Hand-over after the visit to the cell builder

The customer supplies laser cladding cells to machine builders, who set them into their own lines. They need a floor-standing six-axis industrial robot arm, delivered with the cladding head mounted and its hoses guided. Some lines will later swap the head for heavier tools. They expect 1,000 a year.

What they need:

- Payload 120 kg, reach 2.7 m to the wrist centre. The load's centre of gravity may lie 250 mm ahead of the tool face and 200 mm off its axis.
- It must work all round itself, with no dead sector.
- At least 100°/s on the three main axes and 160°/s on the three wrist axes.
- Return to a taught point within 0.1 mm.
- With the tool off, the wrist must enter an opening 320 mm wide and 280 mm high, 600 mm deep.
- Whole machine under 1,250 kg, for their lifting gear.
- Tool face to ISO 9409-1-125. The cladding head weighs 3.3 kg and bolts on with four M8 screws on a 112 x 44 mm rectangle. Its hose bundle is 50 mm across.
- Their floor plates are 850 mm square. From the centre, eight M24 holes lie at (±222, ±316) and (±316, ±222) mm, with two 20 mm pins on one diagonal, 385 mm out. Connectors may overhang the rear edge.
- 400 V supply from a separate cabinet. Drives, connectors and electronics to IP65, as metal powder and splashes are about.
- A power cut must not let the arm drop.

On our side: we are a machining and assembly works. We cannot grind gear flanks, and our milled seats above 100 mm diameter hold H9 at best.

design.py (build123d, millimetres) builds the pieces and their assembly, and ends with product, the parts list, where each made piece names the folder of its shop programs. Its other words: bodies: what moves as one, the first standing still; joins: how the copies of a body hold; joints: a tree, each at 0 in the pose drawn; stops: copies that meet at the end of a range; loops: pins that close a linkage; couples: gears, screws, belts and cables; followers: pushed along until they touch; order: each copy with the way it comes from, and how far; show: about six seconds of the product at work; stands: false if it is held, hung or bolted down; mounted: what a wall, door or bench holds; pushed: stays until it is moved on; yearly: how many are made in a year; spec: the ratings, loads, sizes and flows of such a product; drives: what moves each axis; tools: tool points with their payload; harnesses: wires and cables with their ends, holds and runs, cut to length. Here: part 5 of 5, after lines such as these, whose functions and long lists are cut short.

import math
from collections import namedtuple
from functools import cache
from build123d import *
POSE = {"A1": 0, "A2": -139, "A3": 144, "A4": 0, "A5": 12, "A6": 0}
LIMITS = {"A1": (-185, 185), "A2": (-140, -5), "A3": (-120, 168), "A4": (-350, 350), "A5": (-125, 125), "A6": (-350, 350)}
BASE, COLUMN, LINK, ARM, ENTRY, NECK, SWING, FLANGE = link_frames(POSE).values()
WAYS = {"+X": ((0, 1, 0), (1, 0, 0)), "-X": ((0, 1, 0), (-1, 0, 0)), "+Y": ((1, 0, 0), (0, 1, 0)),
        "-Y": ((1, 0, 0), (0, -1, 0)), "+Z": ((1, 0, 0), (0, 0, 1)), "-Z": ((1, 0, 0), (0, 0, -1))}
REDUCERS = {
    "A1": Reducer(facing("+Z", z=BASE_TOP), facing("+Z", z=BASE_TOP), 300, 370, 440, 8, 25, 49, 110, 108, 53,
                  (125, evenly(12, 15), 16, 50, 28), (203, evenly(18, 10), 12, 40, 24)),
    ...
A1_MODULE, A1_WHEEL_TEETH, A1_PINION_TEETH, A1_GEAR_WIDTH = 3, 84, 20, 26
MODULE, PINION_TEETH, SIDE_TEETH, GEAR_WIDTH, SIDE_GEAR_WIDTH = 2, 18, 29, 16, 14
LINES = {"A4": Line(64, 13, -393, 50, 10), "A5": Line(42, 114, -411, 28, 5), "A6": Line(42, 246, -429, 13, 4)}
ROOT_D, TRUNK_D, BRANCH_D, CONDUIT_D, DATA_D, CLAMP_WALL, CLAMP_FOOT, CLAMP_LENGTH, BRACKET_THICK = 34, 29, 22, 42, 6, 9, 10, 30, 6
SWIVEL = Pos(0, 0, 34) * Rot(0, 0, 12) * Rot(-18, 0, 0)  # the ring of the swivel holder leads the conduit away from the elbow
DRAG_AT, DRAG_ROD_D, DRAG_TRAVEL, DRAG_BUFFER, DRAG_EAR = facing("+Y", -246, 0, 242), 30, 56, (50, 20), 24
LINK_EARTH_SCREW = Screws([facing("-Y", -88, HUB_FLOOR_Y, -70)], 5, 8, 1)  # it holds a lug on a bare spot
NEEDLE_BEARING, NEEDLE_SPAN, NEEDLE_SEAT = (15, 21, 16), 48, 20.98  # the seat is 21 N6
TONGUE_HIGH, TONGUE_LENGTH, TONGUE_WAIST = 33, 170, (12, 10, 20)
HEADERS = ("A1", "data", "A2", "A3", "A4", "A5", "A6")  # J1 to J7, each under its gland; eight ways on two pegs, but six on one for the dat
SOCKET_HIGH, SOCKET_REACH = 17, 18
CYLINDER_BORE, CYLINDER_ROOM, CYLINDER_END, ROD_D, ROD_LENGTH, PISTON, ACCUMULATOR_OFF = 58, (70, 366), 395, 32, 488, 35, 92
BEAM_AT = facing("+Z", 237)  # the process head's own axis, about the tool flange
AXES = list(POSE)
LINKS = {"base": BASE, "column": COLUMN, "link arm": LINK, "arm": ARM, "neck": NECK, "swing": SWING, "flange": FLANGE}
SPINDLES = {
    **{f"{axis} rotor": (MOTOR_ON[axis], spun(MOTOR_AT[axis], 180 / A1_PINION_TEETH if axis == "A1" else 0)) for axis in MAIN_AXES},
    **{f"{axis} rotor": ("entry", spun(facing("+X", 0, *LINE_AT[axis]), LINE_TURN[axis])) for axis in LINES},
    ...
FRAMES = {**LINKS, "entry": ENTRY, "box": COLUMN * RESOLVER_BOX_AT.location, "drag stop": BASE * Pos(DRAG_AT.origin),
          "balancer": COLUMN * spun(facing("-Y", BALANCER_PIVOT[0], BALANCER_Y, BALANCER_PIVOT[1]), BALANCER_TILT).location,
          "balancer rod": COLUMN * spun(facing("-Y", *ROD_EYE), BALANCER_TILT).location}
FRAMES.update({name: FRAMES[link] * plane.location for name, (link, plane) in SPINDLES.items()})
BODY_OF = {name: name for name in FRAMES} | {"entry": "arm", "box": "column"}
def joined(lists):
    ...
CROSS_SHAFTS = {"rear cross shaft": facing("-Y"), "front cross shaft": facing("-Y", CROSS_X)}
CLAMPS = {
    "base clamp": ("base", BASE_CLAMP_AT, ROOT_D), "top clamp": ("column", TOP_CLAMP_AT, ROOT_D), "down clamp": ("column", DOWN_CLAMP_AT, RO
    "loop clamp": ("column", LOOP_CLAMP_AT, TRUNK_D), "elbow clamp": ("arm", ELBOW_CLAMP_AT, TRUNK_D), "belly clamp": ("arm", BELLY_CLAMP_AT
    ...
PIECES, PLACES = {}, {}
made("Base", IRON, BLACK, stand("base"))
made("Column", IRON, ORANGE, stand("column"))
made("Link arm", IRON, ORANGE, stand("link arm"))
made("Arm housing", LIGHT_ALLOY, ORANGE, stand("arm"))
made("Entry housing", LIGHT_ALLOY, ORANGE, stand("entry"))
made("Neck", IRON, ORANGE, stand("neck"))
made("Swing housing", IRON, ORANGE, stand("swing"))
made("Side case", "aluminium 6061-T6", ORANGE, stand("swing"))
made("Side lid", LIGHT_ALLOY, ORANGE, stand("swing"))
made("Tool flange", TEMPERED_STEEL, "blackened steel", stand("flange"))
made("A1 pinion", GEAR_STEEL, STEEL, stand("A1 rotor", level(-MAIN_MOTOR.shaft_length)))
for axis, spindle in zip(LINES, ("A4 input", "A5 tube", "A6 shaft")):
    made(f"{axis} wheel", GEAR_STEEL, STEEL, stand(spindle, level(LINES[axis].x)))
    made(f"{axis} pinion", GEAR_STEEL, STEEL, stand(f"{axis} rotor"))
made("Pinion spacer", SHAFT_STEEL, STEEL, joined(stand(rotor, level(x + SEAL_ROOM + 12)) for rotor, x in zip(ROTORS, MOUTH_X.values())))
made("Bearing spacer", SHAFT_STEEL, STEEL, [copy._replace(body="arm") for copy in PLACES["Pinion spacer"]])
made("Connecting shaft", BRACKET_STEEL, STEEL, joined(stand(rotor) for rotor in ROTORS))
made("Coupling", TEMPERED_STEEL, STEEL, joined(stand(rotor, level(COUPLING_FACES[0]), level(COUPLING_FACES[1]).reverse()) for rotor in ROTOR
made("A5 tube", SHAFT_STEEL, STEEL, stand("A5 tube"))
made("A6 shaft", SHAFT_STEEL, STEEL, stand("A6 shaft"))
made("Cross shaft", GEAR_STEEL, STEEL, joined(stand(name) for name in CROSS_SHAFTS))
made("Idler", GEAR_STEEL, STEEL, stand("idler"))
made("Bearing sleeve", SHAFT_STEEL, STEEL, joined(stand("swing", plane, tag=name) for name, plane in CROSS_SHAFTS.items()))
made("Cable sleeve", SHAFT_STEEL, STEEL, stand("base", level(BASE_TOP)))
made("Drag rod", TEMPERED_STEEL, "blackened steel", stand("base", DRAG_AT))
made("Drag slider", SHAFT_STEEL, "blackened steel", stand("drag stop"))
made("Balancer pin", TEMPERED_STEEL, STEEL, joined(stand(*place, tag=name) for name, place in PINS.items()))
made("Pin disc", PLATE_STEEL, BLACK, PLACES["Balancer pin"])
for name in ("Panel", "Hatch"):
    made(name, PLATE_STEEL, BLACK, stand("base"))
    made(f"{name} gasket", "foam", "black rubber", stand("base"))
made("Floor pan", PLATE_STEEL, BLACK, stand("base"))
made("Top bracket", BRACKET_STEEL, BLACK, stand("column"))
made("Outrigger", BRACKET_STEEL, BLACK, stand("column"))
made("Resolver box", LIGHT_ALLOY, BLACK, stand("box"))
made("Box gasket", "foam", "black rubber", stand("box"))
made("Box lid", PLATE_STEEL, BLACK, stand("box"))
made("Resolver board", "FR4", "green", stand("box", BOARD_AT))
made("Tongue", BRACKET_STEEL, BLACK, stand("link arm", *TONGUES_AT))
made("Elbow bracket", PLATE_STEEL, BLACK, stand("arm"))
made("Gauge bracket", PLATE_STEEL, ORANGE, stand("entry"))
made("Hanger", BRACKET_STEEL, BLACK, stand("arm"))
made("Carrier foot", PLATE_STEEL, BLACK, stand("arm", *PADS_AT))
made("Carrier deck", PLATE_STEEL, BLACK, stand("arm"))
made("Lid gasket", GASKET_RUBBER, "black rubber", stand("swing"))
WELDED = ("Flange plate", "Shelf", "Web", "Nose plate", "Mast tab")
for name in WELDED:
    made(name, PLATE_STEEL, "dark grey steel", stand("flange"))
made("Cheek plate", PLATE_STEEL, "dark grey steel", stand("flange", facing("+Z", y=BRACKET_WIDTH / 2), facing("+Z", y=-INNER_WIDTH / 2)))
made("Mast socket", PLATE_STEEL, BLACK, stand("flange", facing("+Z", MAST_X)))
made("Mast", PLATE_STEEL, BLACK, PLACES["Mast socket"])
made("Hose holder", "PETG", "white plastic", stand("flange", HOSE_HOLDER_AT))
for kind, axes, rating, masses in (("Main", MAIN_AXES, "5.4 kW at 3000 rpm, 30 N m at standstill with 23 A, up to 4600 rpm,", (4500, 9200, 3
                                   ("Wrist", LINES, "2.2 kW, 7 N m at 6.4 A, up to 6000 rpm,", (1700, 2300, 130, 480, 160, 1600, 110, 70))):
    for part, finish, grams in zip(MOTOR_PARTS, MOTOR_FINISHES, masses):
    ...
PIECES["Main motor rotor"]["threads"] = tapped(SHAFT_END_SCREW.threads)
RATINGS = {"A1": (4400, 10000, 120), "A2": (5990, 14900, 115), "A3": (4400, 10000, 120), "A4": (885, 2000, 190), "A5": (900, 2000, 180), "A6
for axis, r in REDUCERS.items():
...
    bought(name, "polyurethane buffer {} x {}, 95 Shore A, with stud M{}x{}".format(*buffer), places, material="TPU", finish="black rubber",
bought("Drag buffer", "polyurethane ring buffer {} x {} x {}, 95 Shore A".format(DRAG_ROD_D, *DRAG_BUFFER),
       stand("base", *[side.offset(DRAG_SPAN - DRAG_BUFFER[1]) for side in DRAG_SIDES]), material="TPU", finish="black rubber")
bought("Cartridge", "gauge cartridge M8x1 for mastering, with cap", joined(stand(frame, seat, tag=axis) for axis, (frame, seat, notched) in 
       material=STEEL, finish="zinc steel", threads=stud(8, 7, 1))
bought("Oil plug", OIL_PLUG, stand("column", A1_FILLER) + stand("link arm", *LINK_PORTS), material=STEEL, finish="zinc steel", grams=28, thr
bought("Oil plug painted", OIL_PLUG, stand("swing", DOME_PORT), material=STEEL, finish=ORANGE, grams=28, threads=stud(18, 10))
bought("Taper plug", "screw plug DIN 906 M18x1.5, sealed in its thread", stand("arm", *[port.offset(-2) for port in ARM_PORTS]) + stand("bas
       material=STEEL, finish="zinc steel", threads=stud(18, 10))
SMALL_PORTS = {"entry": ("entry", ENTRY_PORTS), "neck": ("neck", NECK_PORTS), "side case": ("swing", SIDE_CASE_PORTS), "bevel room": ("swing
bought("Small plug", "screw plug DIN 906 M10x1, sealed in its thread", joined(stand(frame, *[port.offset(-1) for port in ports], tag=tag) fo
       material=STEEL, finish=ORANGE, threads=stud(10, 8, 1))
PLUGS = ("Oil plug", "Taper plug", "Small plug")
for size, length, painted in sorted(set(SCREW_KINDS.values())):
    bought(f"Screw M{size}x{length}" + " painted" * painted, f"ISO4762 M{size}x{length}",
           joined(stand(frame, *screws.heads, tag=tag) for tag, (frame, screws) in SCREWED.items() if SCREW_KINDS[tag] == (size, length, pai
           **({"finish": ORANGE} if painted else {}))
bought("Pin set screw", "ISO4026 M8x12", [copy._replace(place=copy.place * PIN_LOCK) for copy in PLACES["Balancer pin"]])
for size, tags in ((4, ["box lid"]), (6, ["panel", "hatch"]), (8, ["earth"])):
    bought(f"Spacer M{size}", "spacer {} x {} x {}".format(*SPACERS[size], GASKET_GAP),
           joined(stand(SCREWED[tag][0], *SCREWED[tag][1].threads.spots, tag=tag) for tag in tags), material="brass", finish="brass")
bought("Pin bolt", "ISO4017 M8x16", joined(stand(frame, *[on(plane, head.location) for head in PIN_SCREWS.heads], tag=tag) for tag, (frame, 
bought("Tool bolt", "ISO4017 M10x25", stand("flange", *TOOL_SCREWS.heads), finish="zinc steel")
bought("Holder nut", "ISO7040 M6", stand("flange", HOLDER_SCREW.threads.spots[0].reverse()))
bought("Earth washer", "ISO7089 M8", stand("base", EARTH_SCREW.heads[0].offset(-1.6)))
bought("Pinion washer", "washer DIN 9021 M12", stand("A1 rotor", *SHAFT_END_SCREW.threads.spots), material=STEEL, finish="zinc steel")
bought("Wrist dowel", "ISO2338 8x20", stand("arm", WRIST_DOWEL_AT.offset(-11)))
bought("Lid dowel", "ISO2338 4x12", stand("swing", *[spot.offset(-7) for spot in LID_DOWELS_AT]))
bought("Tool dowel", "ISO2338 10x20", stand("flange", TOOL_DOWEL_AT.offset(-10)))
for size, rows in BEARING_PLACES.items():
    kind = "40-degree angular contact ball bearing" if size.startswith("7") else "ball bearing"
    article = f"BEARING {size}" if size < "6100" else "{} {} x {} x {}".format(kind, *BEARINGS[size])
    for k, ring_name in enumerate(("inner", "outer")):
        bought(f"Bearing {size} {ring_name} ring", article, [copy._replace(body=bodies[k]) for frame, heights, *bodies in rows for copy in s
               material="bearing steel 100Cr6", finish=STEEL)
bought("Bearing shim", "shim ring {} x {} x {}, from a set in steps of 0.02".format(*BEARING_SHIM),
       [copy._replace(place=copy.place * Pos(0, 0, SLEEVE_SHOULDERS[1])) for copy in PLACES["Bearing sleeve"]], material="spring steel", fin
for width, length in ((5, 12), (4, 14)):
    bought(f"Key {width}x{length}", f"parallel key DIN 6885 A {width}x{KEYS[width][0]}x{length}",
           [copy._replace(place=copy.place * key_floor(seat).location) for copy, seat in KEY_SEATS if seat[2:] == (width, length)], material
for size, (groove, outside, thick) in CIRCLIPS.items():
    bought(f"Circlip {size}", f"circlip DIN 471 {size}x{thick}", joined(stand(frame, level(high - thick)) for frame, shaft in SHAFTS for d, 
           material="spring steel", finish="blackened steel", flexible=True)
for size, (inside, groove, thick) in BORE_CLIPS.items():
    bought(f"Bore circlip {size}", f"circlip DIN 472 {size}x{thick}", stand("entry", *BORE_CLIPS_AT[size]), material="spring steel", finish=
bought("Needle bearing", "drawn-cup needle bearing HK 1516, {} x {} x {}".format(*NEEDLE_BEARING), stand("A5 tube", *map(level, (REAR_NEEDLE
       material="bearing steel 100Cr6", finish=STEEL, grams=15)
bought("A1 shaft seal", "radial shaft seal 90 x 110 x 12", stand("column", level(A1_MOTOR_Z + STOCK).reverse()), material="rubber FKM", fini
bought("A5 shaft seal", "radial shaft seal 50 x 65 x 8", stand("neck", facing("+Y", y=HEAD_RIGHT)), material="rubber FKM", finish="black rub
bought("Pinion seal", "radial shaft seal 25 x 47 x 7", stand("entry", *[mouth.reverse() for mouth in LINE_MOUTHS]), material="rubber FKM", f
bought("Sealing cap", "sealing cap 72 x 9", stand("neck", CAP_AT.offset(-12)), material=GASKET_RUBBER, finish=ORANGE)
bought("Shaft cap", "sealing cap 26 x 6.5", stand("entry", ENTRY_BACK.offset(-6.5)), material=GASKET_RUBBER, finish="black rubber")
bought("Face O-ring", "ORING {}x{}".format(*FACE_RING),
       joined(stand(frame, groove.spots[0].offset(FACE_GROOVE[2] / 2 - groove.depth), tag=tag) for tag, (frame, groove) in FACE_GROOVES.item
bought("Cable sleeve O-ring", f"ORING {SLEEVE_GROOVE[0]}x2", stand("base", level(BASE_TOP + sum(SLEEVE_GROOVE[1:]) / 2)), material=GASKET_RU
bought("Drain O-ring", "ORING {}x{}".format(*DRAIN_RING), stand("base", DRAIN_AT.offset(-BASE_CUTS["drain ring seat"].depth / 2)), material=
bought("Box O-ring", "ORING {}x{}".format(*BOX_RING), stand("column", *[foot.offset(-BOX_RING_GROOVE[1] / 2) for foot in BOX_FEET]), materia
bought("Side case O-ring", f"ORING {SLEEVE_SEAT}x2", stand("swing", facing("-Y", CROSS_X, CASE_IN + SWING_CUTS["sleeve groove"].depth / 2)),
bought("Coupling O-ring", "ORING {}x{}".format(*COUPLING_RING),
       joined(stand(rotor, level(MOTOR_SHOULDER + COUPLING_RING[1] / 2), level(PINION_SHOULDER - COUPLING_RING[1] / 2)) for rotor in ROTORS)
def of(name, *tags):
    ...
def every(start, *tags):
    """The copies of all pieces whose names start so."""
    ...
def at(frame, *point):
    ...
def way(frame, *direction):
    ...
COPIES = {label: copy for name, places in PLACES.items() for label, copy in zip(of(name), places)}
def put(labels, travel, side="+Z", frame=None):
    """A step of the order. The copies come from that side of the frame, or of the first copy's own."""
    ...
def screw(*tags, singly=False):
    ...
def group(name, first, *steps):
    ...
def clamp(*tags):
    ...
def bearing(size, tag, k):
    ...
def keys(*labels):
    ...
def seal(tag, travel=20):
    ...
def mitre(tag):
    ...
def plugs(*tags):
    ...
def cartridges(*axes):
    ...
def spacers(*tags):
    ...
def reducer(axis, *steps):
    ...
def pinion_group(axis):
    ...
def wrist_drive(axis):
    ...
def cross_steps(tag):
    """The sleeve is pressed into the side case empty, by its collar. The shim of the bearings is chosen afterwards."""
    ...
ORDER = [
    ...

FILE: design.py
    group("wrist", "Neck-1",
          group("inner shafts", "A5 tube-1", put("Needle bearing-1", 20, "-Z"), put("Needle bearing-2", NEEDLE_SPAN + 20), put("Needle bearing-3", 20), put(bearing("6906", "A5 tube", 0), 40),
                *mitre("A5 tube"), group("A6 shaft", "A6 shaft-1", *mitre("A6 shaft")), put("@A6 shaft", 450, "+X", NECK)),
          put("@inner shafts", 540, "+X", NECK), put(bearing("6906", "A5 tube", 1), 210, "-Z"), put("Circlip 30-1", 200, "-Z"),
          reducer("A4", put("A4 wheel-1", 20, "-Z")), seal("A4 carrier", 200), put("@A4 reducer", 200, "-X", NECK), *screw("A4 carrier", singly=True),
          *keys("Key 5x12-1"), put("A5 wheel-1", 80, "-Z"), *keys("Key 4x14-1"), put("A6 wheel-1", 60, "-Z"),
          put("Entry housing-1", 150, "-X"), *screw("A4 case"), put(bearing("6000", "A6 shaft", 0), 57, "-Z"), put("Circlip 10-1", 50, "-Z"),
          put("Bore circlip 26-1", 50), put("Shaft cap-1", 45), *joined(pinion_group(axis) for axis in LINES), *plugs("entry", "neck"),
          put("Gauge bracket-1", 20, "+X"), *screw("gauge bracket"), *cartridges("A4"),
          put("Sealing cap-1", 15), put(bearing("6810", "rear cross shaft", 0), 20), put("A5 shaft seal-1", 12, "-Z"),
          reducer("A5", *mitre("A5 input")), seal("A5 carrier"), put("@A5 reducer", 40, "+Y", NECK), *screw("A5 carrier"),
          group("swing", "Swing housing-1", seal("A5 case", 65), *plugs("swing", "bevel room"), *[put(label, 20) for label in of("Wrist buffer")], *cartridges("A5", "A6")),
          put("@swing", 70, "+Y", SWING), *screw("A5 case"),
          group("side case", "Side case-1", *joined(cross_steps(tag) for tag in CROSS_SHAFTS), put(bearing("6001", "idler", 0), 35), put("Idler-1", 35),
                put(bearing("6001", "idler", 1), 12), put(of("Lid dowel"), 10), *plugs("side case")),
          put("Side case O-ring-1", 6), put("@side case", 50, "-Y", SWING), *screw("side case"), put("Lid gasket-1", 12, "-Y"), put("Side lid-1", 15, "-Y"), *screw("lid"),
          reducer("A6", *mitre("A6 input")), put("@A6 reducer", 60, "+X", SWING), *screw("A6 case"),
          group("flange", "Tool flange-1", put("Tool dowel-1", 12)), put("@flange", 10, "+X", FLANGE), *screw("A6 carrier")),
    put("Wrist dowel-1", 15), put("@wrist", 860, "+X", ARM), *screw("wrist", singly=True),
    *joined(wrist_drive(axis) for axis in LINES),
    group("elbow bracket", "Elbow bracket-1", *clamp("elbow clamp")), put("@elbow bracket", 20, "-Y", ARM), put("Hanger-1", 20, "-Y"),
    *screw("elbow bracket", "hanger", singly=True), *clamp("belly clamp", "side clamp", "arm holder"),
    put("Panel gasket-1", 10, "-X"), spacers("panel", "earth"),
    group("panel", "Panel-1", put("Motor inlet-1", 20), put("Data inlet-1", 15), *screw("motor inlet", "data inlet")),
    put("@panel", 30, "-X", BASE), *screw("panel"), put("Earth washer-1", 5), *screw("earth"),
    put("Box gasket-1", 10), spacers("box lid"), put("Box lid-1", 10), *screw("box lid"),
    put("Hatch gasket-1", 10), spacers("hatch"), put("Hatch-1", 10), *screw("hatch"),
    put(of("Carrier foot"), 20), *screw("pads"), put("Carrier deck-1", 10), *screw("deck"), put(of("Hose ring"), 10), *screw("rear ring", "front ring", "spare"), *clamp("deck cleat"),
    group("tool bracket", "Flange plate-1", put("Cheek plate-1", 20, "+X"), *[put(f"{name}-1", 20, "-Y") for name in WELDED[1:4]], put("Cheek plate-2", 20, "-Y"),
          put("Mast tab-1", 20), put("Mast socket-1", 20), put("Mast-1", 50)),
    put("@tool bracket", 30, "+X", FLANGE), put(of("Tool bolt"), 27),
    put("Hose holder-1", 140), *screw("holder"), put("Holder nut-1", 10), put("Mast cap-1", 15),
    put(every("Head "), 20, "+X"), *screw("head"),
]


# ---------------------------------------------------------------- wiring
# The cabinet is left out. It feeds the motor inlet with three phases and earth from one servo amplifier an axis (400 V) and with 24 V from one brake
# output an axis (1.5 A). It holds their fuses, and its overload trips keep the r.m.s. currents to those of the rated torques: 23 A on A2,
# 18 A on A1 and A3, 6 A on A4 to A6. Each motor takes 2.5 times as much for seconds. The trip of their common supply limits the sum,
# so that no more than two of the bundled cables carry these currents for long.
# The stop circuit takes both supplies away, and the brakes close.
# The cabinet feeds the data inlet with 24 V, 0.3 A for the resolver board, which has a fuse of 0.5 A,
# makes 5 V and 3.3 V, excites the six resolvers, reads them and the winding temperatures, and reports over RS-422.
# The glands bond the screens of the resolver and data cables to the box, and the plugs' metal shells bond all screens to the motors and the panel.
# The cables are rated for a twist of 360 degrees a metre each way. The 600 mm that stand along A1 take its 185 degrees (310 a metre),
# and the 800 mm of the elbow loop take 144 (180 a metre).
# Base and link arm have earth screws; column and arm are earthed through their motors.
POWER_CORES = (("U", "black"), ("V", "brown"), ("PE", "green-yellow"), ("BRAKE+", "red 0.5 mm2"), ("BRAKE-", "blue 0.5 mm2"), ("W", "grey"))
SIGNAL_COLOURS = ("white", "brown", "green", "yellow", "grey", "pink", "blue", "red")  # DIN 47100
DATA_NETS = ("+24V", "GND", "TX_P", "TX_N", "RX_P", "RX_N")
HEADER_LEAD, LINK_EARTH = 51, every("Screw", "link earth")[0]
HEAVY_CONTACTS = {"mm2": 6, "amps": 30}  # the largest crimp contacts of an M23 power plug


def resolver_nets(axis):
    return "EXC_P", "EXC_N", *[f"{signal}_{axis}_{side}" for signal in ("SIN", "COS") for side in "PN"], f"SENSOR_{axis}", "GND"


def plug(axis, kind):
    label = every((f"Main motor {kind} socket", f"Wrist motor {kind} socket"), axis)[0]
    place = COPIES[label].place
    return {f"{axis} {kind}": {"on": label, "by": "M23 6" if kind == "power" else "M17 8", "at": at(place, SOCKET_REACH, 0, SOCKET_HIGH), "out": way(place, 1, 0, 0),
                               "keyed": f"marked {axis}, and by its length"} | (HEAVY_CONTACTS if (axis, kind) == ("A2", "power") else {})}


def header(name):
    return {f"{name} header": {"board": "Resolver board-1", "ref": f"J{HEADERS.index(name) + 1}", "fitted_in_place": True, "keyed": "by its own gland"}}


def gland(name):
    label = of("Gland")[HEADERS.index(name)]
    return {f"{name} gland": {"by": label, "at": at(COPIES[label].place, 0, 0, 12), "along": way(COPIES[label].place, 0, 0, 1)}}


def holds(*tags):
    labels = {tag: every(HOLDERS, tag)[0] for tag in tags}
    rings = {tag: COPIES[label].place * (SWIVEL if "Swivel" in label else Pos(0, 0, CLAMPS[tag][2] / 2 + CLAMP_WALL)) for tag, label in labels.items()}
    return {tag: {"by": labels[tag], "at": at(place, 0, 0, 0), "along": way(place, 0, 1, 0)} for tag, place in rings.items()}


def tie(label):
    place = COPIES[label].place
    return {"tie": label, "at": at(place, TONGUE_LENGTH - TONGUE_WAIST[0], 0, TONGUE_HIGH + (BRACKET_THICK + TRUNK_D) / 2), "along": way(place, 1, 0, 0)}


def merged(tables):
    return {key: value for table in tables for key, value in table.items()}


def led(frame, *points):
    return [at(frame, *point) for point in points]


def power_cable(axis):
    section, d, amps = {"A1": (4, 12.2, 18), "A2": (6, 13.6, 23), "A3": (4, 12.2, 18)}.get(axis, (1, 8.6, 6))
    return {"kind": f"6x{section} screened torsion robot cable 600 V, 360 degrees a metre, with a finer brake pair", "d": d, "from": "inlet", "to": f"{axis} power",
            "cores": [[net if net == "PE" else f"{axis} {net}", str(6 * AXES.index(axis) + pin), str(pin), colour, amps if len(net) == 1 else 0 if net == "PE" else 1.5]
                      for pin, (net, colour) in enumerate(POWER_CORES, 1)]}


def signal_cable(name, end, nets):
    return {"kind": f"{len(nets)}x0.14 screened twisted-pair torsion robot cable, 360 degrees a metre", "d": DATA_D, "from": f"{name} header", "to": end,
            "cores": [[net, str(pin), str(pin), colour, 0.3 if name == "data" and pin < 3 else 0.05] for pin, (net, colour) in enumerate(zip(nets, SIGNAL_COLOURS), 1)]}


def head_hose(k, angle, length, *points):
    place, port = COPIES[f"Head fitting-{k}"].place, FLANGE * BEAM_AT.location * Rot(0, 0, angle) * Pos(27, 0, -135)
    return {"name": f"Head hose {k}", "after": "Head body-1", "runs": [["port", length, *led(FLANGE, *points), "fitting"]],
            "ends": {"port": {"on": "Head collimator-1", "by": "fitting", "at": at(port, 0, 0, 0), "out": way(port, 1, 0, 0)},
                     "fitting": {"on": f"Head fitting-{k}", "by": "fitting", "at": at(place, 0, 20, 12), "out": way(place, 0, 1, 0)}},
            "cables": [{"kind": "clear PU hose 6x4", "d": 6, "from": "port", "to": "fitting"}]}


HARNESSES = [
    {"name": "Motor harness", "after": "@panel",
     "ends": merged([{"inlet": {"on": "Panel-1", "drawn": "Motor inlet-1", "by": "heavy-duty 42", "amps": 40, "fitted_in_place": True,
                                "at": at(COPIES["Motor inlet-1"].place, 0, 0, -14), "out": way(BASE, 1, 0, 0)},
                      "link earth": {"on": LINK_EARTH, "by": "ring M5", "at": at(COPIES[LINK_EARTH].place, 0, 0, -LINK_EARTH_SCREW.grip),
                                     "out": way(LINK, 0.75, -0.3, 0.6), "row": way(LINK, 0, -1, 0)}},
                     *[plug(axis, "power") for axis in AXES], *[plug(axis, "resolver") | header(axis) for axis in AXES[1:]]]),
     "holds": merged([holds("base clamp", "top clamp", "down clamp", "loop clamp", "elbow clamp", "belly clamp", "side clamp"), *map(gland, AXES[1:]),
                      {"lower tie": tie("Tongue-1"), "upper tie": tie("Tongue-2"), "fan": {"at": at(COLUMN, -250, 80, 880), "along": way(COLUMN, 0.9, 0.4, 0)}}]),
     "runs": [["inlet", 120, "base clamp"],
              {"via": ["base clamp", 1030, *led(BASE, (-190, -25, 40), (-60, -70, 32), (45, -70, 50), (45, -20, 125), (0, -8, 230), (0, -8, 410)), "top clamp"], "cover": "sleeve"},
              ["top clamp", 345, *led(COLUMN, (-70, 48, 790)), "A1 power"],
              {"via": ["top clamp", 295, *led(COLUMN, (0, 76, 765)), "down clamp"], "cover": "ties"},
              *[[f"{axis} header", HEADER_LEAD, f"{axis} gland", 170 + 20 * k, "fan"] for k, axis in enumerate(AXES) if k],
              {"via": ["fan", 370, *led(COLUMN, (-80, 130, 795)), "down clamp"], "cover": "braid"},
              *[["down clamp", length, *led(COLUMN, (25, 135, 565), (110, 115, z), (190, 125, z)), f"A2 {kind}"]
                for kind, length, z in (("power", 400, 528), ("resolver", 435, 545))],
              {"via": ["down clamp", 725, *led(COLUMN, (20, 125, 520), (58, 30, 452), (25, -95, 446), (75, -205, 415), (140, -222, 362)), "loop clamp",
                       760, *led(COLUMN, (360, -240, 410), (420, -290, 500)), *led(LINK, (-70, -230, 20)), "lower tie",
                       975, *led(LINK, (450, -240, 0), (830, -238, 0)), "upper tie",
                       800, *led(ARM, (30, -262, -60), (40, -370, -95), (160, -390, -40), (250, -300, 55)), "elbow clamp"], "cover": "sleeve"},
              ["lower tie", 190, *led(LINK, (5, -182, -14), (-50, -148, -42)), "link earth"],
              {"via": ["elbow clamp", 320, *led(ARM, (388, -145, 45), (362, -95, -40)), "belly clamp",
                       485, *led(ARM, (275, 120, -10), (180, 160, 115)), "side clamp"], "cover": "ties"},
              *[["belly clamp", length, *led(ARM, (250, 110, -70)), f"A3 {kind}"] for kind, length in (("power", 375), ("resolver", 350))],
              *[["side clamp", length + more, *led(ARM, (-220, y, z)), f"{axis} {kind}"]
                for axis, length, y, z in (("A4", 390, 225, 135), ("A5", 425, 150, 215), ("A6", 425, 165, 70)) for kind, more in (("power", 0), ("resolver", 15))]],
     "wires": [["PE", "inlet.37", "link earth.1", "4 mm2 green-yellow flex"]],
     "cables": [*map(power_cable, AXES), *[signal_cable(axis, f"{axis} resolver", resolver_nets(axis)) for axis in AXES[1:]]]},
    {"name": "A1 resolver cable", "after": "@panel", "ends": plug("A1", "resolver") | header("A1"), "holds": gland("A1"),
     "runs": [["A1 header", HEADER_LEAD, "A1 gland", 340, *led(COLUMN, (-260, 70, 845)), "A1 resolver"]], "cables": [signal_cable("A1", "A1 resolver", resolver_nets("A1"))]},
    {"name": "Data cable", "after": "@panel", "holds": gland("data") | holds("base clip", "top clip"),
     "ends": header("data") | {"inlet": {"on": "Panel-1", "drawn": "Data inlet-1", "by": "M23 12", "fitted_in_place": True,
                                         "at": at(COPIES["Data inlet-1"].place, 0, 0, -10), "out": way(BASE, 1, 0, 0)}},
     "runs": [["inlet", 146, "base clip", 910, *led(BASE, (-130, 45, 40), (-10, 26, 110), (0, 24, 230), (0, 24, 410)), "top clip",
               490, *led(COLUMN, (-40, 60, 715), (-240, 20, 850)), "data gland", HEADER_LEAD, "data header"]],
     "cables": [signal_cable("data", "inlet", DATA_NETS)]},
    # The user's supply line ends under the forearm; the head's fibre and feed hoses, which the carrier and the mast would guide, are not fitted.
    {"name": "Tool supply", "holds": holds("column holder", "lower holder", "upper holder", "arm holder"),
     "ends": {"feed": {"by": "open", "body": "column", "at": at(COLUMN, -230, -480, 215), "out": way(COLUMN, 0.1, 0.2, 1)},
              "tail": {"by": "open", "body": "arm", "at": at(ARM, 365, 95, -150), "out": way(ARM, -0.1, -0.6, 0.8)}},
     "runs": [{"via": ["feed", 380, "column holder", 775, *led(COLUMN, (150, -370, 450), (300, -365, 580)), "lower holder", 646, *led(LINK, (500, -390, -55)), "upper holder",
                       995, *led(ARM, (190, -430, -135), (200, -550, -130), (380, -510, -100), (475, -300, -60)), "arm holder", 200, "tail"], "cover": "conduit 32"}],
     "cables": [{"kind": "black PU hose 12x8", "d": 12, "from": "feed", "to": "tail"}]},
    head_hose(1, -135, 350, (185, -85, -260)),
    head_hose(2, -100, 350, (225, -72, -260), (268, -45, -370)),
]


def hinge(name, carrier, body, frame, side="+Z"):
    return {"name": name, "type": "hinge", "on": carrier, "moves": body, "at": at(frame, 0, 0, 0), "axis": way(frame, *WAYS[side][1])}


def mesh(follows, drive, ratio, *between, **more):
    return {"follows": follows, "drive": drive, "ratio": ratio, "between": list(between), **more}


def pose(seconds, *angles):
    return {"move": {axis: angle - POSE[axis] for axis, angle in zip(AXES, angles)}, "seconds": seconds}


def oil_way(*tags):
    """Between the two plugs of a gear room."""
    filler, drain = [at(COPIES[label].place, 0, 0, -12) for label in every(PLUGS, *tags)]
    return {"of": "oil", "bar": 0.3, "in": filler, "out": drain}


ROD_OUT = (FRAMES["balancer rod"].position - FRAMES["balancer"].position).length - ROD_LENGTH
PRESSED = [("A1 shaft seal-1", "Column-1"), *[(label, "Entry housing-1") for label in every(("Pinion seal", "Shaft cap"))],
           *zip(of("Coupling"), joined([label] * 2 for label in of("Connecting shaft"))),
           ("A4 wheel-1", "A4 reducer input-1"), ("A5 wheel-1", "A5 tube-1"), ("A6 wheel-1", "A6 shaft-1"),
           *[(label, "A5 tube-1") for label in of("Needle bearing")], *[(label, "Side case-1") for label in every(("Bearing sleeve", "Lid dowel"))],
           ("A5 shaft seal-1", "Neck-1"), ("Sealing cap-1", "Neck-1"), ("Wrist dowel-1", "Arm housing-1"), ("Tool dowel-1", "Tool flange-1"),
           *zip(every(tuple(MITRES)), ("A5 tube-1", "A5 reducer input-1", "A6 shaft-1", *of("Cross shaft"), "A6 reducer input-1")),
           *[(label, "Drag rod-1") for label in of("Drag buffer")], ("Mast cap-1", "Mast-1")]
WELDS = [*[(cheek, f"{name}-1") for cheek in of("Cheek plate") for name in WELDED[:4]],
         ("Shelf-1", "Flange plate-1"), ("Mast tab-1", "Flange plate-1"), ("Mast socket-1", "Mast tab-1"), ("Mast-1", "Mast socket-1")]

product = {
    "name": "Six-axis industrial robot, 120 kg, 2.7 m",
    "yearly": 1000,
    "pieces": PIECES,
    "bodies": {body: [label for label, copy in COPIES.items() if copy.body == body] for body in BODY_OF.values()},
    "joins": [*[[*both, "press"] for both in PRESSED], *[[*both, "weld"] for both in WELDS], ["Hose holder-1", "Mast-1", "clamp"]],
    # The ranges are the controller's; buffers stand just past those of A1, A2, A3 and A5.
    "joints": [
        *[hinge(axis, carrier, body, LINKS[body], side) | {"range": [limit - POSE[axis] for limit in LIMITS[axis]]}
          for axis, carrier, body, side in zip(AXES, LINKS, list(LINKS)[1:], ("-Z", "+Y", "+Y", "+X", "+Y", "+X"))],
        *[hinge(name, BODY_OF[link], name, FRAMES[name]) for name, (link, plane) in SPINDLES.items()],
        hinge("balancer", "column", "balancer", FRAMES["balancer"]),
        hinge("balancer rod", "balancer", "balancer rod", FRAMES["balancer"] * Pos(CYLINDER_ROOM[1], 0, 0), "+X")
        | {"type": "slide", "range": [CYLINDER_ROOM[0] - ROD_OUT, CYLINDER_ROOM[1] - PISTON - ROD_OUT]},
        hinge("drag stop", "base", "drag stop", FRAMES["drag stop"], "+Y") | {"type": "slide", "range": [-DRAG_TRAVEL, DRAG_TRAVEL]},
    ],
    "stops": [{"joint": "drag stop", "at": side * DRAG_TRAVEL, "between": ["Drag slider-1", label]} for side, label in zip((1, -1), of("Drag buffer"))],
    "followers": [{"joint": "drag stop", "between": ["Drag slider-1", "Column-1"], "pushed": True}],
    "loops": [{"between": ["balancer rod", "link arm"], "at": at(FRAMES["balancer rod"], 0, 0, 0), "axis": way(LINK, 0, 1, 0)}],
    "couples": [
        *[mesh(spindle, axis, sense * REDUCERS[axis].ratio, f"{axis} reducer input-1", f"{axis} reducer {part}-1", unit=True) for axis, spindle, sense, part in (
            ("A1", "A1 input", -1, "carrier"), ("A2", "A2 rotor", -1, "case"), ("A3", "A3 rotor", -1, "carrier"),
            ("A4", "A4 input", -1, "carrier"), ("A5", "A5 input", 1, "case"), ("A6", "A6 input", -1, "carrier"))],
        mesh("A1 rotor", "A1 input", -A1_WHEEL_TEETH / A1_PINION_TEETH, "A1 pinion-1", "A1 reducer input-1"),
        mesh("A5 tube", "A5 input", 1, *of("Large mitre gear")),
        mesh("front cross shaft", "A6 input", -1, *of("Small mitre gear")[2:]),
        mesh("idler", "front cross shaft", -1, "Idler-1", "Cross shaft-2"),
        mesh("rear cross shaft", "idler", -1, "Cross shaft-1", "Idler-1"),
        mesh("A6 shaft", "rear cross shaft", 1, *of("Small mitre gear")[:2]),
        *[mesh(f"{axis} rotor", COPIES[f"{axis} wheel-1"].body, -line.teeth / PINION_TEETH, f"{axis} pinion-1", f"{axis} wheel-1") for axis, line in LINES.items()],
    ],
    "drives": [{"joint": axis, "by": every(("Main motor stator", "Wrist motor stator", "Main motor rotor", "Wrist motor rotor"), axis),
                "rated": rated, "peak": peak, "speed": speed, "brake": True} | ({"with": AXES[AXES.index(axis) - 1]} if axis in AXES[4:] else {})
               for axis, (rated, peak, speed) in RATINGS.items()],
    "tools": [{"on": "Tool flange-1", "at": at(FLANGE, 0, 0, 0), "payload_kg": 120}],
    "harnesses": HARNESSES,
    "order": ORDER,
    "show": [pose(2, -25, -80, 100, 0, -20, 0), pose(1.2, 20, -62, 78, 35, -30, -35), pose(1.4, 50, -45, 50, -60, 45, 90),
             pose(1.2, -40, -95, 95, 40, -35, -60), pose(1.4, *POSE.values())],
    "stands": False,
    "mounted": ["Base-1"],  # by eight M24 bolts and two pins, which belong to the foundation
    "spec": {"grams": 1095000,  # 1070 kg, with 25 kg of hose carrier, tool bracket and head
             "ip": 65,  # motors, plugs, gear rooms and resolver box; the cable ways through base, column and link arm are open and drain
             "volts": 400, "mates": [["Tool flange-1", "PCD 125"]], "flows": [oil_way("column", "base"), *map(oil_way, ("link arm", "arm", *SMALL_PORTS))]},
}
